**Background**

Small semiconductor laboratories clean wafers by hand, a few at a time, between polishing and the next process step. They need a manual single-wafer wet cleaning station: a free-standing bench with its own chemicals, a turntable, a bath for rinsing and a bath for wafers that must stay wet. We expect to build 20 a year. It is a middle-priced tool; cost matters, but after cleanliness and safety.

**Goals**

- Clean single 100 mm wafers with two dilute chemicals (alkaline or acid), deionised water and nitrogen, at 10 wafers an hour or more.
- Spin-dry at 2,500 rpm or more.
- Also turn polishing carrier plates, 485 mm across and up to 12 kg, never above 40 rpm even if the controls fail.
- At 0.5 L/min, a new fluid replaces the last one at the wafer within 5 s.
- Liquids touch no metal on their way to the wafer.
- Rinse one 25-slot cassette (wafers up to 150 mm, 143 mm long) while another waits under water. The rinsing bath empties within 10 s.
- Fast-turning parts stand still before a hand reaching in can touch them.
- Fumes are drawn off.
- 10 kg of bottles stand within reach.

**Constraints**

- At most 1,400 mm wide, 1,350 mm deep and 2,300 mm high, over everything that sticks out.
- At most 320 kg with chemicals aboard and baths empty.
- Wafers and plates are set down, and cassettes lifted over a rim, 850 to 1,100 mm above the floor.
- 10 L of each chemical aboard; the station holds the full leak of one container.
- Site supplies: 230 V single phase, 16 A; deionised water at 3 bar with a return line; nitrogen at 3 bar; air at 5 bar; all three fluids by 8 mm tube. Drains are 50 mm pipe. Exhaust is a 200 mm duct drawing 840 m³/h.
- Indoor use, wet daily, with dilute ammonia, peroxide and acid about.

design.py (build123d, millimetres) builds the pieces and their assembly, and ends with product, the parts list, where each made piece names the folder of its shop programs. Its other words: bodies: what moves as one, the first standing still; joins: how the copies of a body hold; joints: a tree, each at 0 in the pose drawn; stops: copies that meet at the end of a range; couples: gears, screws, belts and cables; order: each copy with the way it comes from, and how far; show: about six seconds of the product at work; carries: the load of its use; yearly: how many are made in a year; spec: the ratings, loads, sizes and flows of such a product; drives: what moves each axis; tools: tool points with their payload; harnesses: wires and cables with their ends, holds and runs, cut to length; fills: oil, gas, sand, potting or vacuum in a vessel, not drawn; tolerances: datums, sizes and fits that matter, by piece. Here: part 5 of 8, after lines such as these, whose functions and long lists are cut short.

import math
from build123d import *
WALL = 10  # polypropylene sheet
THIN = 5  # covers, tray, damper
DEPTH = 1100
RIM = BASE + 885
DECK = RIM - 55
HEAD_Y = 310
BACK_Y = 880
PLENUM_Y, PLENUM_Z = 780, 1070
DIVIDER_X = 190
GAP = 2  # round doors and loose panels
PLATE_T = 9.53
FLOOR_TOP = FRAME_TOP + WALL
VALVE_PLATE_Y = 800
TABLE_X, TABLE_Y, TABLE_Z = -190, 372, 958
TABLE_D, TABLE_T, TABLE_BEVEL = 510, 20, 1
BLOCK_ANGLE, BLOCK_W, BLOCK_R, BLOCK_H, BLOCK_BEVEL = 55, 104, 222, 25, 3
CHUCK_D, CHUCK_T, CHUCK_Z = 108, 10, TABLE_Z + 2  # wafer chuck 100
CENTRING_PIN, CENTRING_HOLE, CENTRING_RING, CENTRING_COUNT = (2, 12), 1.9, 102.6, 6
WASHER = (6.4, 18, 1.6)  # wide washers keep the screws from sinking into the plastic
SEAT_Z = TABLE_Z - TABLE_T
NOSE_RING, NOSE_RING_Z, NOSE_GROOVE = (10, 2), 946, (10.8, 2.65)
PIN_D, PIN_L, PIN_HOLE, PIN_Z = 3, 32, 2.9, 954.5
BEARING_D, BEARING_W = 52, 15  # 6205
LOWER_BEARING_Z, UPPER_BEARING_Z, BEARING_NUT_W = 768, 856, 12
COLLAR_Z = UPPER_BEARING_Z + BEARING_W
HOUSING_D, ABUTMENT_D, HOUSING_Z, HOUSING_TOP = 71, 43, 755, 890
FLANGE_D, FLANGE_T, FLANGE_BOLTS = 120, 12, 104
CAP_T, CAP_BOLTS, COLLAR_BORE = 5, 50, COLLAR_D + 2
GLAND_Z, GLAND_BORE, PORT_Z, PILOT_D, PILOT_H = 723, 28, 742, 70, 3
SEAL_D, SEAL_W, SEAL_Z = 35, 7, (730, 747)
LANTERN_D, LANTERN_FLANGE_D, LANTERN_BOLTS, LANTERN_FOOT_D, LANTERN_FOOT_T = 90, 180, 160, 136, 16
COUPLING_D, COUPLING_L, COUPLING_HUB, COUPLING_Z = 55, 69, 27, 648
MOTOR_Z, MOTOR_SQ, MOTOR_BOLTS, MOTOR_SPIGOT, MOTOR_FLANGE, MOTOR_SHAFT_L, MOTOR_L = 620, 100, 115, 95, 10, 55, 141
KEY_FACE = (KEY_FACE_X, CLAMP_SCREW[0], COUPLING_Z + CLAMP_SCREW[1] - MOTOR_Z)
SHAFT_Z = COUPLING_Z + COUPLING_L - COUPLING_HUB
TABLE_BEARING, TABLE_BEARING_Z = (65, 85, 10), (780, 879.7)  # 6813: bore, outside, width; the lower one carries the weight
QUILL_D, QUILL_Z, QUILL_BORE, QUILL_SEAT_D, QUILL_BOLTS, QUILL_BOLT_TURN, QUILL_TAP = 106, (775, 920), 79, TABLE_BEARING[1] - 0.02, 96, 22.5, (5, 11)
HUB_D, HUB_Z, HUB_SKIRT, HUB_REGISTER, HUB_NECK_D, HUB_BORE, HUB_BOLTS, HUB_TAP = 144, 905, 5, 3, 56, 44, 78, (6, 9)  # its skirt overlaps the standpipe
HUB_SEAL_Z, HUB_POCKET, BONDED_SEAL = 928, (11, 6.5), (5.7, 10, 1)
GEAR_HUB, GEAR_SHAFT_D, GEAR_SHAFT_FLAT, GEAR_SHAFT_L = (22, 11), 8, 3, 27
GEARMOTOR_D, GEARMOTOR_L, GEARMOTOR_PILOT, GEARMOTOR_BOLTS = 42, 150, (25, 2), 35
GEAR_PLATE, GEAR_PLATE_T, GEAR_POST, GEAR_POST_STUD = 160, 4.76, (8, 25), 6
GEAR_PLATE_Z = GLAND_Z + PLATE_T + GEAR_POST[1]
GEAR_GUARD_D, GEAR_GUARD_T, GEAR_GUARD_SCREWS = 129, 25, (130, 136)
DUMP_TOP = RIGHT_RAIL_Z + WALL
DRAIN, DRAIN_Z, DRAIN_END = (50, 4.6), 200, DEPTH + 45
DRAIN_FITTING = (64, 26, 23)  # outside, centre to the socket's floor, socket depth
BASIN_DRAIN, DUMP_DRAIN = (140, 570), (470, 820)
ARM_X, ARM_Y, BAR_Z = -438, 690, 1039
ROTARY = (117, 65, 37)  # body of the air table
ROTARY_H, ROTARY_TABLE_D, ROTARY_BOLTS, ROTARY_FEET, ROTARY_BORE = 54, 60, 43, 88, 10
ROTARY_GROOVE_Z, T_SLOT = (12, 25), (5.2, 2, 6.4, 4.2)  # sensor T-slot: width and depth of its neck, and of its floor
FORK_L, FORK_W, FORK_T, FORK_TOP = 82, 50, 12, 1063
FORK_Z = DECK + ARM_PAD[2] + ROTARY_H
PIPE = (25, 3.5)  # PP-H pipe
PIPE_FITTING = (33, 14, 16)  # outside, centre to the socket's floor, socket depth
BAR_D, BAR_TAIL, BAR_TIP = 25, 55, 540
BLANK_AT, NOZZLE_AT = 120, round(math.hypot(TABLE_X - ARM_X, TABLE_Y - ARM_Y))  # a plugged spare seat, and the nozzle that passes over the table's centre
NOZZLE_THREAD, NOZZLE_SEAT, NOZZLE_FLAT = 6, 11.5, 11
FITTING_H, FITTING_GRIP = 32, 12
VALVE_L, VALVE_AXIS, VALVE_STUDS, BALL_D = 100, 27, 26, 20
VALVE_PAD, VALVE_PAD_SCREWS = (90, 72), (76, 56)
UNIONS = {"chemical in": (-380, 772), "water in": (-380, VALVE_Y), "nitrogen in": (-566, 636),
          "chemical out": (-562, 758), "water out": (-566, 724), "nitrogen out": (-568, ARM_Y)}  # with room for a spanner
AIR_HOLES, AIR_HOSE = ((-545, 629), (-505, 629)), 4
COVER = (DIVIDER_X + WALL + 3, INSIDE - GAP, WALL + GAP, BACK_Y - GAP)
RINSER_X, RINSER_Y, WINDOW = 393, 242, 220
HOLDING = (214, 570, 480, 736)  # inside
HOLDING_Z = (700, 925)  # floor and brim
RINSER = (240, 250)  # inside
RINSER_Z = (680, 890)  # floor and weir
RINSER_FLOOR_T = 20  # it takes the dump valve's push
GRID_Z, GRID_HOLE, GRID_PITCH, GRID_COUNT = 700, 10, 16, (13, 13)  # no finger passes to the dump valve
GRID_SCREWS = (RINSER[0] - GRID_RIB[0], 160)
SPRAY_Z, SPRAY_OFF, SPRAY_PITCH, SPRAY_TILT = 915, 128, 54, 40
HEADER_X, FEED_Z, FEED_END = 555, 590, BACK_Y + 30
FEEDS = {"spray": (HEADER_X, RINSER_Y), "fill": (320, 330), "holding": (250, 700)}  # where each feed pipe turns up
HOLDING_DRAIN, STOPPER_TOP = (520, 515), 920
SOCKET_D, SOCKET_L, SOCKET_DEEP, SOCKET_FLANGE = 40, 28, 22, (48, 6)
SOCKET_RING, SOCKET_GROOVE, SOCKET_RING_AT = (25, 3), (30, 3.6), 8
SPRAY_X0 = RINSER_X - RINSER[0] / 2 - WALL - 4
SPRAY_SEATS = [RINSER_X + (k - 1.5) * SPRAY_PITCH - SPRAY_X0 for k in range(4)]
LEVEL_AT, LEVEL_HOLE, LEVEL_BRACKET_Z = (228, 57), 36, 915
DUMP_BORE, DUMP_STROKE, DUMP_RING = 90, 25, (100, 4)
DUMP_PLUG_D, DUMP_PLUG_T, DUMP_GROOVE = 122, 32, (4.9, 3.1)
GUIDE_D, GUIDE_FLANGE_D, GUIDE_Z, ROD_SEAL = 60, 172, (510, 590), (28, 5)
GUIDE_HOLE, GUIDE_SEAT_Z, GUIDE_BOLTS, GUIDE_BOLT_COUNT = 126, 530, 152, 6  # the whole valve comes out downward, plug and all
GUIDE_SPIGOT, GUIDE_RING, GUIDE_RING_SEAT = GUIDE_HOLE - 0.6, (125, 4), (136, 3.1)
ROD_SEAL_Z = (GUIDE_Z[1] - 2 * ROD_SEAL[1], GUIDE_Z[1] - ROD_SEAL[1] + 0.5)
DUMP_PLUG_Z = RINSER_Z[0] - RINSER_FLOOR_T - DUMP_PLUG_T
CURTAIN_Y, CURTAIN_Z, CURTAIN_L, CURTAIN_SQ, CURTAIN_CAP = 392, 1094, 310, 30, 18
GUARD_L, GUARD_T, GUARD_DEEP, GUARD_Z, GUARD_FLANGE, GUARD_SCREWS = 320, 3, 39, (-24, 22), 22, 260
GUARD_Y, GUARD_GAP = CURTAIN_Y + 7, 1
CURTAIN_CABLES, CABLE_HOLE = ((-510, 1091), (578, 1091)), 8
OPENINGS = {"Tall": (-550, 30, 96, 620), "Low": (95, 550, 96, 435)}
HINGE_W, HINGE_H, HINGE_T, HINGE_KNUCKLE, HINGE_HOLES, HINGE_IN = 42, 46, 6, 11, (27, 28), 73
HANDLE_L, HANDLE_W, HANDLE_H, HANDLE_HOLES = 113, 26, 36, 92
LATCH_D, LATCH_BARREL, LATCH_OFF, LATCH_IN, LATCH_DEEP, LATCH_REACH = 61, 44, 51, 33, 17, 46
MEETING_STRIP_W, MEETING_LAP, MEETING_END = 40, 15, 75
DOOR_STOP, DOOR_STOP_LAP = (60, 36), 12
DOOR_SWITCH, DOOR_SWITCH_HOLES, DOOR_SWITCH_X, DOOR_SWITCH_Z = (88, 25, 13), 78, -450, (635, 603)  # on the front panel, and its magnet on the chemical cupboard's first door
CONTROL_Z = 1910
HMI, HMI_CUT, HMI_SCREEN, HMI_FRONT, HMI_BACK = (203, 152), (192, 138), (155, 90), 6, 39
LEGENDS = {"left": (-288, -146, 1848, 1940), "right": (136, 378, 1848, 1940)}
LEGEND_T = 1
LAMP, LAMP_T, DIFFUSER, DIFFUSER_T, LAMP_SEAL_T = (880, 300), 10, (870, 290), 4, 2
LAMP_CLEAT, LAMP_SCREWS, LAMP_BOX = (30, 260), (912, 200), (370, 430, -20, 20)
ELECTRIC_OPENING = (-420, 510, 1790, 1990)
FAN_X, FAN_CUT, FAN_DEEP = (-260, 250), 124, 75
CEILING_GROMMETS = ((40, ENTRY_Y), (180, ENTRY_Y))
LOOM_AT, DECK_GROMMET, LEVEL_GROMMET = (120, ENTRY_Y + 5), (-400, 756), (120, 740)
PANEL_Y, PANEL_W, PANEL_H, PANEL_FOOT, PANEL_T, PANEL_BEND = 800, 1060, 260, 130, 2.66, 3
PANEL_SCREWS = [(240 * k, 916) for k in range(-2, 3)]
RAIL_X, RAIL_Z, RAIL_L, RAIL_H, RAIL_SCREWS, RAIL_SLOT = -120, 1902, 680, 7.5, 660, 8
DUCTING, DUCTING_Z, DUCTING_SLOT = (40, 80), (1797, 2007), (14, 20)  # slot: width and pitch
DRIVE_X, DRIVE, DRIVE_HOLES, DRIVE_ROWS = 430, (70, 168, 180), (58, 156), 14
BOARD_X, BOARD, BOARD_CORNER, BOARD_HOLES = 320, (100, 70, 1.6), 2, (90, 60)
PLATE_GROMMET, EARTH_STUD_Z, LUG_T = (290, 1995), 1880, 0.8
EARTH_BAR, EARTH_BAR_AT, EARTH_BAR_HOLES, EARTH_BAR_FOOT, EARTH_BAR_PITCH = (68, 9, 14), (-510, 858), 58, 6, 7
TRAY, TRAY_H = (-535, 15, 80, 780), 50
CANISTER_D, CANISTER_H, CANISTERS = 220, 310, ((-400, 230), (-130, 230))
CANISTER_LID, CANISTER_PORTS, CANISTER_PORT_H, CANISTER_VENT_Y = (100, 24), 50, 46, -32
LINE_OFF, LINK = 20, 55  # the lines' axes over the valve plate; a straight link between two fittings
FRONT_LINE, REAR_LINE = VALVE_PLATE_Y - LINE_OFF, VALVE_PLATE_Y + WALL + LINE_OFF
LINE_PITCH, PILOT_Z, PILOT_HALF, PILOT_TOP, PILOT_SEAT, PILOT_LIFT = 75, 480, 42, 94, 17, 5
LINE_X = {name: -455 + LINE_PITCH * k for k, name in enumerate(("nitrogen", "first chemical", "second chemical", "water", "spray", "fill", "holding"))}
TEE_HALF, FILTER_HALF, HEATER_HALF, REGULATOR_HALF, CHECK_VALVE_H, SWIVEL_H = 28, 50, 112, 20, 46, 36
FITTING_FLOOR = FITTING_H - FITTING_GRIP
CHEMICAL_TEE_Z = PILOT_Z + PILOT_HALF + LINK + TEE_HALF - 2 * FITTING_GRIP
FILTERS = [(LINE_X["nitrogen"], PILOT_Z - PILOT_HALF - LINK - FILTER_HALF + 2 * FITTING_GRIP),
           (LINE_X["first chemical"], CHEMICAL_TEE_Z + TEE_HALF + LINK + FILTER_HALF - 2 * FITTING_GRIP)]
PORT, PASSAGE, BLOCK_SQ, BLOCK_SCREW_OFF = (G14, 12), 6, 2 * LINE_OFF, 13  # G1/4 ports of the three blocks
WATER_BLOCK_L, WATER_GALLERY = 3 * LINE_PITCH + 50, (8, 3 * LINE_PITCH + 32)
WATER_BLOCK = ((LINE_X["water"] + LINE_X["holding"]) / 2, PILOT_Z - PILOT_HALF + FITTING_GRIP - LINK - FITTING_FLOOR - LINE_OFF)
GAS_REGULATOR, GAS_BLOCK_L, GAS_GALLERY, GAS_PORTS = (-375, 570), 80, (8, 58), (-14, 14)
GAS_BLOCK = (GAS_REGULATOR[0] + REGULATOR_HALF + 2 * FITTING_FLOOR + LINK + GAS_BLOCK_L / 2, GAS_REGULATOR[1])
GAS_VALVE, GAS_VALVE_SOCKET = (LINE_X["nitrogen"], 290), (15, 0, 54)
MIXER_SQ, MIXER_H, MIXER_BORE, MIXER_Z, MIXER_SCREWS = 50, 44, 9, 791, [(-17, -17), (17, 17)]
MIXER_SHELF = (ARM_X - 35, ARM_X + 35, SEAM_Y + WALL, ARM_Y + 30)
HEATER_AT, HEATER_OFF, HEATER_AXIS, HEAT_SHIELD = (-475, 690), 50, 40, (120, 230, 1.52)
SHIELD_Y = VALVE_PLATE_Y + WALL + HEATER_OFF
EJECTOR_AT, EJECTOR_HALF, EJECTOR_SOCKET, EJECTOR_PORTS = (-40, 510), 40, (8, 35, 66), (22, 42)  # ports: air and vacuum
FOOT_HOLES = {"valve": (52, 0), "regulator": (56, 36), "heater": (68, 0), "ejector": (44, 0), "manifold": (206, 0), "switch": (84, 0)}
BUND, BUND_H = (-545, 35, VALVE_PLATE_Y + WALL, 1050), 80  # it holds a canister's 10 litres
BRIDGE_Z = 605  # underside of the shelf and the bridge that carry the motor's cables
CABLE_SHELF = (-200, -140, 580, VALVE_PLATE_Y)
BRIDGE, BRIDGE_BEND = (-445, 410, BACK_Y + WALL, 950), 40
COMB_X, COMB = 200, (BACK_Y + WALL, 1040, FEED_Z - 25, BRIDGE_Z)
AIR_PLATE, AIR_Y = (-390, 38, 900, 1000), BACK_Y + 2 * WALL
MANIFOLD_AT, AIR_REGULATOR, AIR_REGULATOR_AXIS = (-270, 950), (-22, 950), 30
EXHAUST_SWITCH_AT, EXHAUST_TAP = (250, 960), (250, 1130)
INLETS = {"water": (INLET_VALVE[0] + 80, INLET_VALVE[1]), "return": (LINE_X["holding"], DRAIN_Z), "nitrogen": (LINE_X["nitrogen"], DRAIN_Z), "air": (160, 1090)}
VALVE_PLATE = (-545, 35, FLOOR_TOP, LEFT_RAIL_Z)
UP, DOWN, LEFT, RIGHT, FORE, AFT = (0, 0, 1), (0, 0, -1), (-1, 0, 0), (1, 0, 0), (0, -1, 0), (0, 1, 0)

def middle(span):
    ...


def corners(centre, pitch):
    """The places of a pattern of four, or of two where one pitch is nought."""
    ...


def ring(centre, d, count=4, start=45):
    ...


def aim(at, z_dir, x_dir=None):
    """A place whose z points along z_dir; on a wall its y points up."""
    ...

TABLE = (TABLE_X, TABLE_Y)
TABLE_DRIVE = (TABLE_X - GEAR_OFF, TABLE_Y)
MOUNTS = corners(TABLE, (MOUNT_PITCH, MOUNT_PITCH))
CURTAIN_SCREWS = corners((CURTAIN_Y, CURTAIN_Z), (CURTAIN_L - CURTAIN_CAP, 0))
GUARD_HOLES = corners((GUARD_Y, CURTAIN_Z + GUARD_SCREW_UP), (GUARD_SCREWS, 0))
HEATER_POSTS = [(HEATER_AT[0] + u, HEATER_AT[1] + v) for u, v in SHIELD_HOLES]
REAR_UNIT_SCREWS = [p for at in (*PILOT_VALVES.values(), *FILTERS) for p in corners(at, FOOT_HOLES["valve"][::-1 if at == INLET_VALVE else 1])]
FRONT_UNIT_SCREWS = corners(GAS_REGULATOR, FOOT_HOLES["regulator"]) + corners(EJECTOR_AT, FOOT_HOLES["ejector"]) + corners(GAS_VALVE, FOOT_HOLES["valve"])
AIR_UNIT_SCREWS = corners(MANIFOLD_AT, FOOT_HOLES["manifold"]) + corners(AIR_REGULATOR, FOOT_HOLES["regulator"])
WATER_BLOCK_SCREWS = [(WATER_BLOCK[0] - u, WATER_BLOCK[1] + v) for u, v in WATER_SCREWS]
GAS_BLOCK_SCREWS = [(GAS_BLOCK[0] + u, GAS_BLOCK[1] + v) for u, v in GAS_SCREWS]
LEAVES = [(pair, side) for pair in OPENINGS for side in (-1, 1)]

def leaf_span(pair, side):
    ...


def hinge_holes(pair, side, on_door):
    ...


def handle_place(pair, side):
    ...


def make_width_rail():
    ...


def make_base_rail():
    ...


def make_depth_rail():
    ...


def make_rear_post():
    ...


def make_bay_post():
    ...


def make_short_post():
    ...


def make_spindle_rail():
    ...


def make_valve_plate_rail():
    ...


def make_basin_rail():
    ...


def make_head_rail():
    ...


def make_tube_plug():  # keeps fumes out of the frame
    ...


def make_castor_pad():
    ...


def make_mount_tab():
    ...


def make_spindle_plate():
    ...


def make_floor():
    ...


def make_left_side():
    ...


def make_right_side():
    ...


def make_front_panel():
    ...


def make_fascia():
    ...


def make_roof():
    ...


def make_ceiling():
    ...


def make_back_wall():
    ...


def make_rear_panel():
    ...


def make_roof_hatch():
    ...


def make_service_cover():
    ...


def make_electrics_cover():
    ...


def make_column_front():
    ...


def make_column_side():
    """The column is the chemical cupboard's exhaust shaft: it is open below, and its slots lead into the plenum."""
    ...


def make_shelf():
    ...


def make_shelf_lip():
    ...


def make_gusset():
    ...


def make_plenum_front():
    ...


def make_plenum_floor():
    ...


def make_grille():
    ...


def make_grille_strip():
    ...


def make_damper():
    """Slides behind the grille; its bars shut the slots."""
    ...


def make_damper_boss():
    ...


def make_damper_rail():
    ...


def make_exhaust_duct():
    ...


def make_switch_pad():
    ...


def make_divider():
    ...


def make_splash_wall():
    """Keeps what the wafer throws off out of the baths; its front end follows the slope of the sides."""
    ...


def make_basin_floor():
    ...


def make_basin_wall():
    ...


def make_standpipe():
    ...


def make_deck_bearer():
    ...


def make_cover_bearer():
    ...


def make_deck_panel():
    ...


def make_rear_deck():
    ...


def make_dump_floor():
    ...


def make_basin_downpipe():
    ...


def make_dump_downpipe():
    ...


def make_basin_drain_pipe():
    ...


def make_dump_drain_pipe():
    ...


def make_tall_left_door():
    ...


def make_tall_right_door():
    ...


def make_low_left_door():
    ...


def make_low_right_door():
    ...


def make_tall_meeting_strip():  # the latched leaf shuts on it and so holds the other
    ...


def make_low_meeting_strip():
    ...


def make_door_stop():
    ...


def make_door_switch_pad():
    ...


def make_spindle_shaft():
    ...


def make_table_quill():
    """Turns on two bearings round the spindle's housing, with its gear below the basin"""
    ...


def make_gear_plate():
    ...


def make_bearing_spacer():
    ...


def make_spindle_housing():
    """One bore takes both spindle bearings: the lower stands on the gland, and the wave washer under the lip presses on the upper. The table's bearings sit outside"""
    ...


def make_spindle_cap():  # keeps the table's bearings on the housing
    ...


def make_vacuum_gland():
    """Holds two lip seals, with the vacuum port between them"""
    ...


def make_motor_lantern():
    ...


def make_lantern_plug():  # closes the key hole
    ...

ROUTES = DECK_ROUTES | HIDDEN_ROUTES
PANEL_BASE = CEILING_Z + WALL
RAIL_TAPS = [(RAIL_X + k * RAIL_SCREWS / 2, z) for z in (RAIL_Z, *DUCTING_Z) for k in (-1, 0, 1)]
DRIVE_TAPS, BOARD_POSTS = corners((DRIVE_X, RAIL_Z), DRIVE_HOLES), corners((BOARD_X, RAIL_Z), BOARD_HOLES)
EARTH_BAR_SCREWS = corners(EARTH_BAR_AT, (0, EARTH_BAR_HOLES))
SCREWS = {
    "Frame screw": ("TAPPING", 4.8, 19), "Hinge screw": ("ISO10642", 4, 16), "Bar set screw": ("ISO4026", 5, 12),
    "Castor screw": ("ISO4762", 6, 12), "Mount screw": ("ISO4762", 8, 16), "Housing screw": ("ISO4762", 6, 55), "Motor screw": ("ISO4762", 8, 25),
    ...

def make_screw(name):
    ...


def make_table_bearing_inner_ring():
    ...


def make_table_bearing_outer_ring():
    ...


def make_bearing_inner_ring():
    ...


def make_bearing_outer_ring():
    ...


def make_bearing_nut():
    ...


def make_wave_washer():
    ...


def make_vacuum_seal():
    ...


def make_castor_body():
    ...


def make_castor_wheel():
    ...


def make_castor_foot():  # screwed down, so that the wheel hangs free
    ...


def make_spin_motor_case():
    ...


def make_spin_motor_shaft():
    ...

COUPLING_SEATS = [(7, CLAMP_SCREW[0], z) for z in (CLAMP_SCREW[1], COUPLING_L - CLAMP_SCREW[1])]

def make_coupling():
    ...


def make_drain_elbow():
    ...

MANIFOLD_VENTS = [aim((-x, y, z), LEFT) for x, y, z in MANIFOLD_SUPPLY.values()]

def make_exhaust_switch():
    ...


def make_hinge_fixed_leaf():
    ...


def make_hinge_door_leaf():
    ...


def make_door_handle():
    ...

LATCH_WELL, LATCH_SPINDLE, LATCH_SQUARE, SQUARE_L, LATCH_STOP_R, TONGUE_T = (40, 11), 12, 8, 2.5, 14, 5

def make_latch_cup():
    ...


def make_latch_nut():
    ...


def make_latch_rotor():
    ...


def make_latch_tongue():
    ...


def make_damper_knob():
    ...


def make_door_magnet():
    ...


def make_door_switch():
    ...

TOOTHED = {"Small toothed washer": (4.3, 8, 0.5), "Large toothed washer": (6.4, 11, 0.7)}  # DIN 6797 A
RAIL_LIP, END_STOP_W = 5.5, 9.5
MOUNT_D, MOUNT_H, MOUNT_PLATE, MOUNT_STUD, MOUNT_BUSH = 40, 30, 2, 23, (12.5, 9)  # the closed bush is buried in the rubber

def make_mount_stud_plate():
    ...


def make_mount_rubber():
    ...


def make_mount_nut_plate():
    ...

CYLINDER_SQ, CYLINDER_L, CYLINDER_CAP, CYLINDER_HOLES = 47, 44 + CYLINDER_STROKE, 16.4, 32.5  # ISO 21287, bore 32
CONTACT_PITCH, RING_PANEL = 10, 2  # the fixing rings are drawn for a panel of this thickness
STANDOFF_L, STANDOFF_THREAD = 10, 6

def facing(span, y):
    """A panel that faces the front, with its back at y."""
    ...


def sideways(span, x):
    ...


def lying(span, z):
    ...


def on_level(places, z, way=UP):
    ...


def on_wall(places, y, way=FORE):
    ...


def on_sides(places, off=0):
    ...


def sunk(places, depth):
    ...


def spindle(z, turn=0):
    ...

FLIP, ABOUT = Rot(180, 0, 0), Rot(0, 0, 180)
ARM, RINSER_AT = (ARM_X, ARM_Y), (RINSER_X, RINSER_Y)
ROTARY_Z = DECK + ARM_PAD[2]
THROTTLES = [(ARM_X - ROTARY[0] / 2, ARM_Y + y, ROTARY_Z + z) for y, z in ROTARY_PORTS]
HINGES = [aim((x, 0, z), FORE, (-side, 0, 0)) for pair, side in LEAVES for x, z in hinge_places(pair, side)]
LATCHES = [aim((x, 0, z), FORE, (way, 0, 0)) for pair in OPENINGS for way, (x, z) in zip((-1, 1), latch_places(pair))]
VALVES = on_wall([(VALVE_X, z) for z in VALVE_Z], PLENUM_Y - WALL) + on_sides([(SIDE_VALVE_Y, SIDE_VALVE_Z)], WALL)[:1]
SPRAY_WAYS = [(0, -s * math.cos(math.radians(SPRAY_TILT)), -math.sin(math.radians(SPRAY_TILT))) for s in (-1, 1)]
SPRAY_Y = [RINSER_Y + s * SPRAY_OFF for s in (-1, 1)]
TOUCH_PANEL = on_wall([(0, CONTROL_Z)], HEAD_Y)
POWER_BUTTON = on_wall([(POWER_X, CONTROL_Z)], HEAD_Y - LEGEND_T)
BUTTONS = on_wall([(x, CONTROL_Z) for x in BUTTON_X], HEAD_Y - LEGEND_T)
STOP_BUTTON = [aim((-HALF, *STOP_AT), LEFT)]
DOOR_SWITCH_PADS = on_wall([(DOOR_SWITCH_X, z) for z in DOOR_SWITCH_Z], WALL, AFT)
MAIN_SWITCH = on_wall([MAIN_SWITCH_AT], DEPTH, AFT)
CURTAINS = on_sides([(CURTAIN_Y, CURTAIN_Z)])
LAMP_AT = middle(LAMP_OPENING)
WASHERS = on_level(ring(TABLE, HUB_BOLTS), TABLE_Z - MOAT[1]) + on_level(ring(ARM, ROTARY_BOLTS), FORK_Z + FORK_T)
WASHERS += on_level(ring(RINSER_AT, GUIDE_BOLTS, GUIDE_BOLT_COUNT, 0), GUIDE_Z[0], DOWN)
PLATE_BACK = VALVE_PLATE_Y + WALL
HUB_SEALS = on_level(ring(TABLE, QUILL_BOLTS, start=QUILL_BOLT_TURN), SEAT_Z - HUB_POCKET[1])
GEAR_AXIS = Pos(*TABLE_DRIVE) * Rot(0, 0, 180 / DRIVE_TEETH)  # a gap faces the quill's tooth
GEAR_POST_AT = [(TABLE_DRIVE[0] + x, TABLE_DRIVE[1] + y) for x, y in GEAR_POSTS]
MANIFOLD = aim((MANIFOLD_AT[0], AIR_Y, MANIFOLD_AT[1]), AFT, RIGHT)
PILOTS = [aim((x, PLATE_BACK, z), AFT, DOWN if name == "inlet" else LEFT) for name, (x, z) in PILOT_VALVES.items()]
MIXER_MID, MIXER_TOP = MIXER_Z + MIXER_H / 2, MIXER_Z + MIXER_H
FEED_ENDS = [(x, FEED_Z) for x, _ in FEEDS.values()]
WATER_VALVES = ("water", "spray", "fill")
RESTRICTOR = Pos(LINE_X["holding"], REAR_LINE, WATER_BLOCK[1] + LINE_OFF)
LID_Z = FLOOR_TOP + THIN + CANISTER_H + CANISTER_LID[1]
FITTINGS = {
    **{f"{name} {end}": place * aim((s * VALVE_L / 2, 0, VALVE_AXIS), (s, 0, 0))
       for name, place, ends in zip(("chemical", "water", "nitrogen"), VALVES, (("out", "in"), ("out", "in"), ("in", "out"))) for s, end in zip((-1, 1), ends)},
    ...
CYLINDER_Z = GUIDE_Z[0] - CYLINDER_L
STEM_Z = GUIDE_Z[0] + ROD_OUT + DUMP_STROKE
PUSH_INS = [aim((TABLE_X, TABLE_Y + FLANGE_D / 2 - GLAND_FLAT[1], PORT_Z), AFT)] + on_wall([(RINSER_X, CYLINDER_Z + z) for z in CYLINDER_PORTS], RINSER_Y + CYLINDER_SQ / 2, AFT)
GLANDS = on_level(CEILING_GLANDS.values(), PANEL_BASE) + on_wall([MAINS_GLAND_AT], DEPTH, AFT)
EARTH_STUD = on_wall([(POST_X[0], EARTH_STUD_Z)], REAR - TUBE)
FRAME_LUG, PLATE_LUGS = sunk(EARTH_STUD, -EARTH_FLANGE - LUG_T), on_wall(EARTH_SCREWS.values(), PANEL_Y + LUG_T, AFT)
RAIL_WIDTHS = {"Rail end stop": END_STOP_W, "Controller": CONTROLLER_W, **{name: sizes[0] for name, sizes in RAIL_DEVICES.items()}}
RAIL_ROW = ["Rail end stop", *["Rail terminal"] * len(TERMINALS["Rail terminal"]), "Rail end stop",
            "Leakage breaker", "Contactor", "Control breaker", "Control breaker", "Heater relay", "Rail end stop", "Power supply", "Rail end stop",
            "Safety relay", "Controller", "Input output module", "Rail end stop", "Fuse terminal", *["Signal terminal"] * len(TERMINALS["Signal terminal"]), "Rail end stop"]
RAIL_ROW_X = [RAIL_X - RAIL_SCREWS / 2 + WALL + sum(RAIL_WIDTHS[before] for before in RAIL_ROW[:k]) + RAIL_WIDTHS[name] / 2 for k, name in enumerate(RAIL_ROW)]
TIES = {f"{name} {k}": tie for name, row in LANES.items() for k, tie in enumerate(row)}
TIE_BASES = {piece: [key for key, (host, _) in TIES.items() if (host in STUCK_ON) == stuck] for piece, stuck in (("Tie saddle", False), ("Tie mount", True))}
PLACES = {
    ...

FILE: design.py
    "Drain elbow": [aim((x, y, DRAIN_Z), UP, AFT) for x, y in (BASIN_DRAIN, DUMP_DRAIN)],
    "Basin downpipe": on_level([BASIN_DRAIN], DRAIN_Z + DRAIN_FITTING[1]),
    "Dump downpipe": on_level([DUMP_DRAIN], DRAIN_Z + DRAIN_FITTING[1]),
    "Basin drain pipe": [aim((BASIN_DRAIN[0], BASIN_DRAIN[1] + DRAIN_FITTING[1], DRAIN_Z), AFT)],
    "Dump drain pipe": [aim((DUMP_DRAIN[0], DUMP_DRAIN[1] + DRAIN_FITTING[1], DRAIN_Z), AFT)],
    # doors
    **{f"{pair} {'left' if side < 0 else 'right'} door": [facing(leaf_span(pair, side), WALL)] for pair, side in LEAVES},
    **{f"{pair} meeting strip": [Pos(MEETING_STRIP_W / 2 - MEETING_LAP, 0) * facing(span, WALL + THIN)] for pair, span in OPENINGS.items()},
    "Door stop": on_wall([(middle(span)[0] + 2 * GAP + DOOR_STOP[0] / 2, z + s * (DOOR_STOP[1] / 2 - DOOR_STOP_LAP)) for span in OPENINGS.values() for s, z in zip((-1, 1), span[2:])], 2 * WALL),
    "Door switch pad": DOOR_SWITCH_PADS,
    "Door switch": sunk(DOOR_SWITCH_PADS[:1], -WALL),
    "Door magnet": sunk(DOOR_SWITCH_PADS[1:], -WALL),
    "Door switch screw": [pad * Pos(x, y, WALL + 4) for pad in DOOR_SWITCH_PADS for x, y in corners((0, 0), (DOOR_SWITCH_HOLES, 0))],
    "Hinge fixed leaf": HINGES,
    "Hinge door leaf": HINGES,
    "Hinge screw": on_wall([p for on_door in (True, False) for leaf in LEAVES for p in hinge_holes(*leaf, on_door)], -HINGE_T),
    "Door handle": on_wall([handle_place(*leaf) for leaf in LEAVES], 0),
    "Handle screw": on_wall([p for leaf in LEAVES for p in corners(handle_place(*leaf), (0, HANDLE_HOLES))], WALL, AFT),
    **{name: LATCHES for name in ("Latch cup", "Latch rotor", "Latch tongue")},
    "Latch nut": sunk(LATCHES, WALL),
    "Latch screw": [p * FLIP for p in sunk(LATCHES, LATCH_DEEP + 0.1 + TONGUE_T)],
    # spindle and table
    **{name: on_level(MOUNTS, GLAND_Z - MOUNT_H) for name in ("Mount stud plate", "Mount rubber", "Mount nut plate")},
    "Spindle plate": spindle(GLAND_Z),
    "Mount screw": on_level(MOUNTS, GLAND_Z + PLATE_T),
    "Spindle housing": spindle(HOUSING_Z),
    "Spindle shaft": spindle(SHAFT_Z),
    **{name: spindle(LOWER_BEARING_Z) + spindle(UPPER_BEARING_Z) for name in ("Bearing inner ring", "Bearing outer ring")},
    "Bearing spacer": spindle(LOWER_BEARING_Z + BEARING_W),
    "Wave washer": spindle(COLLAR_Z),
    "Bearing nut": on_level([TABLE], LOWER_BEARING_Z, DOWN),
    "Vacuum gland": spindle(GLAND_Z),
    "Vacuum seal": on_level([TABLE], SEAL_Z[0] + SEAL_W, DOWN) + spindle(SEAL_Z[1]),  # the lips face the air
    "Motor lantern": spindle(MOTOR_Z),
    "Lantern plug": [spindle(MOTOR_Z)[0] * aim(KEY_FACE, RIGHT)],
    "Housing screw": on_level(ring(TABLE, FLANGE_BOLTS), HOUSING_Z + FLANGE_T),
    "Coupling": spindle(COUPLING_Z),
    "Coupling screw": [spindle(COUPLING_Z)[0] * aim(seat, RIGHT) for seat in COUPLING_SEATS],
    "Spin motor case": spindle(MOTOR_Z),
    "Spin motor shaft": spindle(MOTOR_Z),
    "Motor screw": on_level(ring(TABLE, MOTOR_BOLTS), MOTOR_Z - MOTOR_FLANGE, DOWN),
    "Lantern screw": on_level(ring(TABLE, LANTERN_BOLTS), GLAND_Z - FLANGE_T, DOWN),
    "Spindle cap": spindle(HOUSING_TOP),
    "Cap screw": on_level(ring(TABLE, CAP_BOLTS), HOUSING_TOP + CAP_T),
    "Table quill": spindle(QUILL_Z[0]),
    **{name: spindle(TABLE_BEARING_Z[0]) + spindle(TABLE_BEARING_Z[1]) for name in ("Table bearing inner ring", "Table bearing outer ring")},
    "Gear plate": on_level([TABLE_DRIVE], GEAR_PLATE_Z),
    "Gear post": on_level(GEAR_POST_AT, GEAR_PLATE_Z, DOWN),
    "Gear post screw": on_level(GEAR_POST_AT, GLAND_Z, DOWN),
    "Table motor case": on_level([TABLE_DRIVE], GEAR_PLATE_Z),
    "Table motor shaft": [GEAR_AXIS * Pos(0, 0, GEAR_PLATE_Z)],
    "Gearmotor screw": on_level(ring(TABLE_DRIVE, GEARMOTOR_BOLTS), GEAR_PLATE_Z + GEAR_PLATE_T),
    "Drive gear": [GEAR_AXIS * Pos(0, 0, QUILL_Z[0])],
    "Gear set screw": [GEAR_AXIS * aim((GEAR_SHAFT_FLAT + SCREWS["Gear set screw"][2], 0, QUILL_Z[0] - GEAR_HUB[1] / 2), RIGHT)],
    "Gear guard": on_level([TABLE_DRIVE], GEAR_PLATE_Z + GEAR_PLATE_T),
    "Gear guard screw": on_level(corners(TABLE_DRIVE, GEAR_GUARD_SCREWS), GEAR_PLATE_Z + GEAR_PLATE_T + GEAR_GUARD_T),
    "Hub": spindle(HUB_Z),
    "Hub seal": spindle(HUB_SEAL_Z),
    "Bonded seal": HUB_SEALS,
    "Hub screw": sunk(HUB_SEALS, -BONDED_SEAL[2]),
    "Table": spindle(SEAT_Z),
    "Locating block": [spindle(TABLE_Z, BLOCK_ANGLE + 90 * k)[0] * Pos(TABLE_D / 2, 0) for k in range(4)],
    "Table screw": sunk(WASHERS[:4], -WASHER[2]),
    "Wide washer": WASHERS,
    "Nose O-ring": spindle(NOSE_RING_Z),
    "Chuck": spindle(CHUCK_Z),
    "Centring pin": on_level(ring(TABLE, CENTRING_RING, CENTRING_COUNT, 0), CHUCK_Z),
    "Drive pin": [aim((TABLE_X - PIN_L / 2, TABLE_Y, PIN_Z), RIGHT)],

    "Pin plug": [aim((TABLE_X + s * PIN_L / 2, TABLE_Y, PIN_Z), (s, 0, 0)) for s in (-1, 1)],
    "Push-in fitting": PUSH_INS,
    "Push-in collar": PUSH_INS,
    # swing arm
    "Arm pad": on_level([ARM], DECK),
    "Air table body": on_level([ARM], ROTARY_Z),
    "Air table rotor": on_level([ARM], ROTARY_Z),
    "Air table screw": on_level(corners(ARM, (ROTARY_FEET, 0)), ROTARY_Z + ROTARY[2] - 9),
    "Throttle elbow": [aim(at, LEFT, FORE) for at in THROTTLES],
    "Fork base": on_level([ARM], FORK_Z),
    "Fork upright": [aim((ARM_X + x, ARM_Y, BAR_Z), RIGHT) for x in (-FORK_L / 2, FORK_L / 2 - FORK_T)],
    "Fork screw": sunk(WASHERS[4:8], -WASHER[2]),
    "Bar set screw": on_level(corners(ARM, (FORK_L - FORK_T, 0)), BAR_Z + PIPE[0] / 2 + SCREWS["Bar set screw"][2]),
    "Spray bar": [aim((ARM_X - BAR_TAIL, ARM_Y, BAR_Z), RIGHT, DOWN)],
    "Seat plug": on_level([(ARM_X + BLANK_AT, ARM_Y)], BAR_Z - NOZZLE_SEAT, DOWN),
    "Inlet bush": on_wall(FEED_ENDS, FEED_END, AFT),
    "Pipe plug": [aim((SPRAY_X0, y, SPRAY_Z), LEFT) for y in SPRAY_Y],
    "Spray nozzle": [aim((ARM_X + NOZZLE_AT, ARM_Y, BAR_Z - NOZZLE_SEAT), DOWN, AFT)]
    + [aim((SPRAY_X0 + seat, y, SPRAY_Z), way) * Pos(0, 0, NOZZLE_SEAT) for y, way in zip(SPRAY_Y, SPRAY_WAYS) for seat in SPRAY_SEATS],
    "Mixer shelf": [lying(MIXER_SHELF, MIXER_TOP)],
    "Mixing block": on_level([ARM], MIXER_Z),
    "Mixer screw": on_level([(ARM_X + u, ARM_Y + v) for u, v in MIXER_SCREWS], MIXER_Z, DOWN),
    **{name: on_level([ARM], MIXER_TOP) for name in ("Swivel body", "Swivel rotor")},
    "Check valve": [aim((*ARM, MIXER_Z), DOWN), aim((ARM_X, ARM_Y + MIXER_SQ / 2, MIXER_MID), AFT), aim((ARM_X - MIXER_SQ / 2, ARM_Y, MIXER_MID), LEFT)]
    + on_level([(x + CANISTER_PORTS / 2, y) for x, y in CANISTERS], LID_Z) + [aim((LINE_X["holding"], REAR_LINE, WATER_BLOCK[1] - LINE_OFF), DOWN)],
    # hand valves
    "Valve pad": sunk(VALVES, WALL),
    "Hand valve body": VALVES,
    "Hand valve handle": VALVES,
    "Valve screw": [p * Pos(x, y, 4 - WALL) * FLIP for p in VALVES for x, y in corners((0, 0), (VALVE_STUDS, 0))],
    "Pad screw": [p * Pos(x, y) for p in VALVES for x, y in corners((0, 0), VALVE_PAD_SCREWS)],
    "Tube fitting": list(FITTINGS.values()),
    "Bulkhead union": on_level(UNIONS.values(), DECK) + on_wall(INLETS.values(), DEPTH, AFT),
    **{name: [Pos(points[0])] for name, points in ROUTES.items()},
    "Link tube": [aim((LINE_X[name], REAR_LINE, PILOT_Z - PILOT_HALF + FITTING_GRIP), DOWN) for name in (*WATER_VALVES, "nitrogen")]
    + [Pos(LINE_X["first chemical"], REAR_LINE, z - FITTING_GRIP) for z in (PILOT_Z + PILOT_HALF, CHEMICAL_TEE_Z + TEE_HALF)] + sunk([FITTINGS["regulator out"], RESTRICTOR], -FITTING_FLOOR),
    # tanks
    "Tank cover": [lying(COVER, RIM - WALL)],
    "Rinser side": [aim((RINSER_X + s * RINSER[0] / 2, RINSER_Y, DUMP_TOP), (s, 0, 0)) for s in (-1, 1)],
    "Rinser weir": [aim((RINSER_X, RINSER_Y + s * RINSER[1] / 2, (sum(RINSER_Z) - RINSER_FLOOR_T) / 2), (0, s, 0)) for s in (-1, 1)],
    "Rinser floor": on_level([RINSER_AT], RINSER_Z[0] - RINSER_FLOOR_T),
    "Grid rib": on_level(corners(RINSER_AT, (GRID_SCREWS[0], 0)), RINSER_Z[0]),
    "Grid screw": on_level(corners(RINSER_AT, GRID_SCREWS), GRID_Z + WALL),
    "Cassette grid": on_level([RINSER_AT], GRID_Z),
    "Holding tank side": [aim((x, middle(HOLDING)[1], DUMP_TOP), way) for x, way in zip(HOLDING, (LEFT, RIGHT))],
    "Holding tank weir": [aim((middle(HOLDING)[0], HOLDING[2], (sum(HOLDING_Z) - 3 * WALL) / 2), FORE)],
    "Holding tank back": [aim((middle(HOLDING)[0], HOLDING[3], (sum(HOLDING_Z) - WALL) / 2), AFT)],
    "Holding tank floor": [lying(HOLDING, HOLDING_Z[0] - WALL)],
    "Rinse spray pipe": [aim((SPRAY_X0, y, SPRAY_Z), RIGHT, way) for y, way in zip(SPRAY_Y, SPRAY_WAYS)],
    "Pipe elbow": [aim((HEADER_X, y, SPRAY_Z), LEFT, way) for y, way in zip(SPRAY_Y, (AFT, FORE))] + [aim((*at, FEED_Z), UP, AFT) for at in FEEDS.values()],
    "Pipe tee": [Pos(HEADER_X, RINSER_Y, SPRAY_Z)],
    "Header pipe": [aim((HEADER_X, RINSER_Y + s * PIPE_FITTING[1], SPRAY_Z), (0, s, 0)) for s in (-1, 1)],
    **{name: on_level([at], FEED_Z + PIPE_FITTING[1]) for name, at in zip(("Riser pipe", "Fill riser", "Holding riser"), FEEDS.values())},
    **{name: [aim((x, y + PIPE_FITTING[1], FEED_Z), AFT)] for name, (x, y) in zip(("Feed pipe", "Fill pipe", "Holding pipe"), FEEDS.values())},
    "Drain socket": on_level([HOLDING_DRAIN], HOLDING_Z[0]),
    "Socket O-ring": on_level([HOLDING_DRAIN], HOLDING_Z[0] - SOCKET_RING_AT),
    "Stopper pipe": on_level([HOLDING_DRAIN], HOLDING_Z[0] - SOCKET_DEEP),
    "Level bracket": on_level([LEVEL_AT], LEVEL_BRACKET_Z),
    "Level switch": on_level([LEVEL_AT], LEVEL_BRACKET_Z + WALL),
    "Stem guide": on_level([RINSER_AT], GUIDE_Z[0]),
    "Guide ring": on_level([RINSER_AT], GUIDE_SEAT_Z),
    "Guide O-ring": on_level([RINSER_AT], GUIDE_SEAT_Z + GUIDE_RING_SEAT[1] / 2),
    "Guide screw": sunk(WASHERS[8:], -WASHER[2]),
    "Stem seal": on_level([RINSER_AT], ROD_SEAL_Z[0]),
    "Dump cylinder body": [Pos(*RINSER_AT, CYLINDER_Z) * ABOUT],
    "Dump cylinder rod": [Pos(*RINSER_AT, CYLINDER_Z + DUMP_STROKE) * ABOUT],
    "Cylinder screw": on_level(corners(RINSER_AT, (CYLINDER_HOLES, CYLINDER_HOLES)), CYLINDER_Z, DOWN),
    "Dump stem": on_level([RINSER_AT], STEM_Z),
    "Dump plug": on_level([RINSER_AT], DUMP_PLUG_Z),
    "Dump O-ring": on_level([RINSER_AT], DUMP_PLUG_Z + DUMP_PLUG_T - DUMP_GROOVE[1] / 2),
    # fluid parts
    "Tray floor": [lying(TRAY, FLOOR_TOP)],
    "Tray side": [aim((x, middle(TRAY)[1], FLOOR_TOP + (TRAY_H + THIN) / 2), way) for x, way in zip(TRAY, (RIGHT, LEFT))],
    "Tray end": [aim((middle(TRAY)[0], y, FLOOR_TOP + (TRAY_H + THIN) / 2), way) for y, way in zip(TRAY[2:], (AFT, FORE))],
    "Canister": on_level(CANISTERS, FLOOR_TOP + THIN),
    "Leak probe": on_level([(-30, TRAY[3] - 40)], FLOOR_TOP + THIN) + on_level([(-5, 850)], FLOOR_TOP),
    "Bund side": [aim((x, middle(BUND)[1] - WALL / 2, FLOOR_TOP + BUND_H / 2), way) for x, way in zip(BUND, (RIGHT, LEFT))],
    "Bund end": on_wall([(middle(BUND)[0], FLOOR_TOP + BUND_H / 2)], BUND[3]),
    "Valve plate": [facing(VALVE_PLATE, PLATE_BACK)],
    "Pilot valve": PILOTS,
    "Pilot valve stem": PILOTS,
    "Line filter": on_wall(FILTERS, PLATE_BACK, AFT),
    "Tube tee": [aim((LINE_X["nitrogen"], REAR_LINE, DRAIN_Z), AFT, UP), Pos(LINE_X["first chemical"], REAR_LINE, CHEMICAL_TEE_Z)],
    "Water manifold": on_wall([WATER_BLOCK], PLATE_BACK, AFT),
    "Port plug": [aim((WATER_BLOCK[0] + WATER_BLOCK_L / 2, REAR_LINE, WATER_BLOCK[1]), RIGHT)],
    "Flow restrictor": [RESTRICTOR],
    "Tube comb": [sideways(COMB, COMB_X)],
    "Cable shelf": [lying(CABLE_SHELF, BRIDGE_Z)],
    "Cable bridge": [lying(BRIDGE, BRIDGE_Z)],
    "Nitrogen regulator": on_wall([GAS_REGULATOR], VALVE_PLATE_Y),
    "Gas block": on_wall([GAS_BLOCK], VALVE_PLATE_Y),
    "Relief valve": [Pos(GAS_BLOCK[0], FRONT_LINE, GAS_BLOCK[1] + LINE_OFF)] + on_level([(x, y - CANISTER_VENT_Y) for x, y in CANISTERS], LID_Z),
    "Vent valve": on_wall([(GAS_BLOCK[0] + u, GAS_BLOCK[1]) for u in GAS_PORTS], VALVE_PLATE_Y - BLOCK_SQ),
    "Gas valve": on_wall([GAS_VALVE], VALVE_PLATE_Y),
    "Block screw": on_wall(WATER_BLOCK_SCREWS, PLATE_BACK + BLOCK_SQ, AFT) + on_wall(GAS_BLOCK_SCREWS, VALVE_PLATE_Y - BLOCK_SQ),
    "Vacuum ejector": on_wall([EJECTOR_AT], VALVE_PLATE_Y),
    "Nitrogen heater": on_wall([HEATER_AT], SHIELD_Y + HEAT_SHIELD[2], AFT),
    "Heater standoff": on_wall(HEATER_POSTS, PLATE_BACK, AFT),
    "Heater screw": [aim((x, SHIELD_Y + HEAT_SHIELD[2] + (4 if z == HEATER_AT[1] else 0), z), AFT) for x, z in HEATER_POSTS],  # the upper pair holds the heater's foot too
    "Heat shield": on_wall([HEATER_AT], SHIELD_Y, AFT),
    "Air plate": [facing(AIR_PLATE, AIR_Y)],
    "Solenoid manifold": [MANIFOLD],
    "Silencer": [MANIFOLD * vent for vent in MANIFOLD_VENTS],
    "Filter regulator": on_wall([AIR_REGULATOR], AIR_Y, AFT),
    "Unit screw": on_wall(FRONT_UNIT_SCREWS, VALVE_PLATE_Y - 4) + on_wall(REAR_UNIT_SCREWS, PLATE_BACK + 4, AFT)
    + on_wall(AIR_UNIT_SCREWS + corners(EXHAUST_SWITCH_AT, FOOT_HOLES["switch"]), AIR_Y + 4, AFT),
    "Hose barb": on_wall([EXHAUST_TAP], BACK_Y + WALL, AFT),
    # light curtain
    "Curtain bar": CURTAINS,
    "Curtain window": CURTAINS,
    "Curtain end cap": on_sides(CURTAIN_SCREWS),
    "Curtain screw": on_sides(CURTAIN_SCREWS, 21),
    "Curtain cover": on_sides([(GUARD_Y, CURTAIN_Z)]),
    "Curtain cover screw": on_sides(GUARD_HOLES, GUARD_T),
    "Cable grommet": on_wall(CURTAIN_CABLES, PLENUM_Y) + on_wall(CURTAIN_CABLES, BACK_Y + WALL, AFT) + on_level(CEILING_GROMMETS, PANEL_BASE)
    + on_level([DECK_GROMMET], DECK) + [aim((DIVIDER_X, *LEVEL_GROMMET), LEFT)],
    # head
    **{name: TOUCH_PANEL for name in ("Touch panel housing", "Touch panel bezel", "Touch panel screen")},
    "Touch panel clip": [aim((x, HEAD_Y, z), FORE, (math.copysign(1, x), 0, 0)) for x, z in corners((0, CONTROL_Z), (HMI_CUT[0] - 1, 90))],
    "Left legend plate": [facing(LEGENDS["left"], HEAD_Y)],
    "Right legend plate": [facing(LEGENDS["right"], HEAD_Y)],
    "Power button barrel": POWER_BUTTON,
    "Power button cap": POWER_BUTTON,
    "Power button nut": sunk(POWER_BUTTON, THIN + LEGEND_T - RING_PANEL),
    "Power button blocks": POWER_BUTTON,
    "Push button body": BUTTONS,
    "Push button cap": BUTTONS,
    "Push button nut": sunk(BUTTONS, THIN + LEGEND_T),
    "Stop button barrel": STOP_BUTTON,
    "Stop button head": STOP_BUTTON,
    "Stop button nut": sunk(STOP_BUTTON, THIN - RING_PANEL),
    "Stop button contacts": STOP_BUTTON,
    "Main switch body": MAIN_SWITCH,
    "Main switch knob": MAIN_SWITCH,
    "Main switch contacts": MAIN_SWITCH,
    "Control nut": sunk(MAIN_SWITCH, THIN),
    "Lamp seal": on_level([LAMP_AT], PANEL_BASE),
    "Diffuser": on_level([LAMP_AT], PANEL_BASE + LAMP_SEAL_T),
    "Lamp panel": on_level([LAMP_AT], PANEL_BASE + LAMP_SEAL_T + DIFFUSER_T),
    "Lamp cleat": on_level(corners(LAMP_AT, (LAMP_SCREWS[0], 0)), PANEL_BASE),
    "Head screw": on_level(corners(LAMP_AT, LAMP_SCREWS), PANEL_BASE + WALL + 2.5) + on_level(PANEL_SCREWS, PANEL_BASE + PANEL_T),
    # electrics
    "Mounting plate": [Pos(0, PANEL_Y, PANEL_BASE)],
    "DIN rail": on_wall([(RAIL_X, RAIL_Z)], PANEL_Y, AFT),
    "Wiring duct": on_wall([(RAIL_X, z) for z in DUCTING_Z], PANEL_Y, AFT),
    "Servo drive": on_wall([(DRIVE_X, RAIL_Z)], PANEL_Y, AFT),
    "Duct lid": on_wall([(RAIL_X, z) for z in DUCTING_Z], PANEL_Y + DUCTING[1], AFT),
    "Plate screw": on_wall(RAIL_TAPS, PANEL_Y + 1, AFT) + on_wall(DRIVE_TAPS, PANEL_Y + 3, AFT) + sunk(PLATE_LUGS, -TOOTHED["Small toothed washer"][2]),
    "Earth stud": EARTH_STUD,
    "Earth bar": [aim((*EARTH_BAR_AT, PANEL_BASE + PANEL_T), UP, AFT)],
    "Earth bar screw": on_level(EARTH_BAR_SCREWS, PANEL_BASE + PANEL_T + EARTH_BAR_FOOT),
    "Earth nut": sunk(FRAME_LUG, -TOOTHED["Large toothed washer"][2]),
    "Small toothed washer": PLATE_LUGS,
    "Large toothed washer": FRAME_LUG,
    "Plate grommet": on_wall([PLATE_GROMMET], PANEL_Y, AFT),
    "Hose grommet": on_level(AIR_HOLES, DECK),
    "Loom grommet": on_level([LOOM_AT], PANEL_BASE),
    "Reed switch": [aim((ARM_X + x, ARM_Y + ROTARY[1] / 2, ROTARY_Z + z), AFT) for x, z in zip((-10, 28), ROTARY_GROOVE_Z)]
    + [aim((RINSER_X + 0.3 - CYLINDER_SQ / 2, RINSER_Y, GUIDE_Z[0] - 38), LEFT, UP)],
    **{name: on_wall([(x, RAIL_Z) for x, there in zip(RAIL_ROW_X, RAIL_ROW) if there == name], PANEL_Y + RAIL_H - RAIL_LIP * (name != "Controller"), AFT) for name in RAIL_WIDTHS},
    "Board standoff": on_wall(BOARD_POSTS, PANEL_Y, AFT),
    "Leak detector board": on_wall([(BOARD_X, RAIL_Z)], PANEL_Y + STANDOFF_L, AFT),
    "Board screw": on_wall(BOARD_POSTS, PANEL_Y + STANDOFF_L + BOARD[2], AFT),
    **{piece: [TIES[key][1] for key in keys] for piece, keys in TIE_BASES.items()},
    "Filter fan": on_wall([(FAN_X[0], middle(ELECTRIC_OPENING)[1])], DEPTH + THIN, AFT),
    "Outlet filter": on_wall([(FAN_X[1], middle(ELECTRIC_OPENING)[1])], DEPTH + THIN, AFT),
    **{name: GLANDS for name in ("Cable gland", "Cable gland ring", "Cable gland seal", "Cable gland dome nut")},
}


def copies(name, piece):
    return [place * piece for place in PLACES[name]]


if __name__ == "__main__":
    assembly = Compound(children=[
        *copies("Width rail", make_width_rail()),  # Width rail
        *copies("Base rail", make_base_rail()),  # Base rail
        *copies("Depth rail", make_depth_rail()),  # Depth rail
        *copies("Rear post", make_rear_post()),  # Rear post
        *copies("Bay post", make_bay_post()),  # Bay post
        *copies("Short post", make_short_post()),  # Short post
        *copies("Spindle rail", make_spindle_rail()),  # Spindle rail
        *copies("Valve plate rail", make_valve_plate_rail()),  # Valve plate rail
        *copies("Basin rail", make_basin_rail()),  # Basin rail
        *copies("Head rail", make_head_rail()),  # Head rail
        *copies("Tube plug", make_tube_plug()),  # Tube plug
        *copies("Castor pad", make_castor_pad()),  # Castor pad
        *copies("Mount tab", make_mount_tab()),  # Mount tab
        *copies("Castor body", make_castor_body()),  # Castor body
        *copies("Castor wheel", make_castor_wheel()),  # Castor wheel
        *copies("Castor foot", make_castor_foot()),  # Castor foot
        *copies("Castor screw", make_screw("Castor screw")),  # Castor screw
        *copies("Frame screw", make_screw("Frame screw")),  # Frame screw
        *copies("Floor", make_floor()),  # Floor
        *copies("Left side", make_left_side()),  # Left side
        *copies("Right side", make_right_side()),  # Right side
        *copies("Front panel", make_front_panel()),  # Front panel
        *copies("Fascia", make_fascia()),  # Fascia
        *copies("Roof", make_roof()),  # Roof
        *copies("Ceiling", make_ceiling()),  # Ceiling
        *copies("Back wall", make_back_wall()),  # Back wall
        *copies("Rear panel", make_rear_panel()),  # Rear panel
        *copies("Roof hatch", make_roof_hatch()),  # Roof hatch
        *copies("Service cover", make_service_cover()),  # Service cover
        *copies("Electrics cover", make_electrics_cover()),  # Electrics cover
        *copies("Cover screw", make_screw("Cover screw")),  # Cover screw
        *copies("Column front", make_column_front()),  # Column front
        *copies("Column side", make_column_side()),  # Column side
        *copies("Shelf", make_shelf()),  # Shelf
        *copies("Shelf lip", make_shelf_lip()),  # Shelf lip
        *copies("Gusset", make_gusset()),  # Gusset
        *copies("Plenum front", make_plenum_front()),  # Plenum front
        *copies("Plenum floor", make_plenum_floor()),  # Plenum floor
        *copies("Grille", make_grille()),  # Grille
        *copies("Grille strip", make_grille_strip()),  # Grille strip
        *copies("Grille screw", make_screw("Grille screw")),  # Grille screw
        *copies("Damper", make_damper()),  # Damper
        *copies("Damper boss", make_damper_boss()),  # Damper boss
        *copies("Damper rail", make_damper_rail()),  # Damper rail
        *copies("Damper knob", make_damper_knob()),  # Damper knob
        *copies("Exhaust duct", make_exhaust_duct()),  # Exhaust duct
        *copies("Switch pad", make_switch_pad()),  # Switch pad
        *copies("Exhaust switch", make_exhaust_switch()),  # Exhaust switch
        *copies("Divider", make_divider()),  # Divider
        *copies("Splash wall", make_splash_wall()),  # Splash wall
        *copies("Basin floor", make_basin_floor()),  # Basin floor
        *copies("Basin wall", make_basin_wall()),  # Basin wall
        *copies("Standpipe", make_standpipe()),  # Standpipe
        *copies("Deck bearer", make_deck_bearer()),  # Deck bearer
        *copies("Cover bearer", make_cover_bearer()),  # Cover bearer
        *copies("Deck panel", make_deck_panel()),  # Deck panel
        *copies("Rear deck", make_rear_deck()),  # Rear deck
        *copies("Dump floor", make_dump_floor()),  # Dump floor
        *copies("Drain elbow", make_drain_elbow()),  # Drain elbow
        *copies("Basin downpipe", make_basin_downpipe()),  # Basin downpipe
        *copies("Dump downpipe", make_dump_downpipe()),  # Dump downpipe
        *copies("Basin drain pipe", make_basin_drain_pipe()),  # Basin drain pipe
        *copies("Dump drain pipe", make_dump_drain_pipe()),  # Dump drain pipe
        *copies("Tall left door", make_tall_left_door()),  # Tall left door
        *copies("Tall right door", make_tall_right_door()),  # Tall right door
        *copies("Low left door", make_low_left_door()),  # Low left door
        *copies("Low right door", make_low_right_door()),  # Low right door
        *copies("Tall meeting strip", make_tall_meeting_strip()),  # Tall meeting strip
        *copies("Low meeting strip", make_low_meeting_strip()),  # Low meeting strip
        *copies("Door stop", make_door_stop()),  # Door stop
        *copies("Door switch pad", make_door_switch_pad()),  # Door switch pad
        *copies("Door switch", make_door_switch()),  # Door switch
        *copies("Door magnet", make_door_magnet()),  # Door magnet
        *copies("Door switch screw", make_screw("Door switch screw")),  # Door switch screw
        *copies("Hinge fixed leaf", make_hinge_fixed_leaf()),  # Hinge fixed leaf
        *copies("Hinge door leaf", make_hinge_door_leaf()),  # Hinge door leaf
        *copies("Hinge screw", make_screw("Hinge screw")),  # Hinge screw
        *copies("Door handle", make_door_handle()),  # Door handle
        *copies("Handle screw", make_screw("Handle screw")),  # Handle screw
        *copies("Latch cup", make_latch_cup()),  # Latch cup
        *copies("Latch rotor", make_latch_rotor()),  # Latch rotor
        *copies("Latch tongue", make_latch_tongue()),  # Latch tongue
        *copies("Latch nut", make_latch_nut()),  # Latch nut
        *copies("Latch screw", make_screw("Latch screw")),  # Latch screw
        *copies("Mount stud plate", make_mount_stud_plate()),  # Mount stud plate
        *copies("Mount rubber", make_mount_rubber()),  # Mount rubber
        *copies("Mount nut plate", make_mount_nut_plate()),  # Mount nut plate
        *copies("Spindle plate", make_spindle_plate()),  # Spindle plate
        *copies("Mount screw", make_screw("Mount screw")),  # Mount screw
        *copies("Spindle housing", make_spindle_housing()),  # Spindle housing
        *copies("Spindle shaft", make_spindle_shaft()),  # Spindle shaft
        *copies("Bearing inner ring", make_bearing_inner_ring()),  # Bearing inner ring
        *copies("Bearing outer ring", make_bearing_outer_ring()),  # Bearing outer ring
        *copies("Bearing spacer", make_bearing_spacer()),  # Bearing spacer
        *copies("Wave washer", make_wave_washer()),  # Wave washer
        *copies("Bearing nut", make_bearing_nut()),  # Bearing nut
        *copies("Vacuum gland", make_vacuum_gland()),  # Vacuum gland
        *copies("Vacuum seal", make_vacuum_seal()),  # Vacuum seal
        *copies("Motor lantern", make_motor_lantern()),  # Motor lantern
        *copies("Lantern plug", make_lantern_plug()),  # Lantern plug
        *copies("Housing screw", make_screw("Housing screw")),  # Housing screw
        *copies("Coupling", make_coupling()),  # Coupling
        *copies("Coupling screw", make_screw("Coupling screw")),  # Coupling screw
        *copies("Spin motor case", make_spin_motor_case()),  # Spin motor case
        *copies("Spin motor shaft", make_spin_motor_shaft()),  # Spin motor shaft
        *copies("Motor screw", make_screw("Motor screw")),  # Motor screw
        *copies("Lantern screw", make_screw("Lantern screw")),  # Lantern screw
        *copies("Spindle cap", make_spindle_cap()),  # Spindle cap
        *copies("Cap screw", make_screw("Cap screw")),  # Cap screw
        *copies("Table quill", make_table_quill()),  # Table quill
        *copies("Table bearing inner ring", make_table_bearing_inner_ring()),  # Table bearing inner ring
        *copies("Table bearing outer ring", make_table_bearing_outer_ring()),  # Table bearing outer ring
        *copies("Gear plate", make_gear_plate()),  # Gear plate
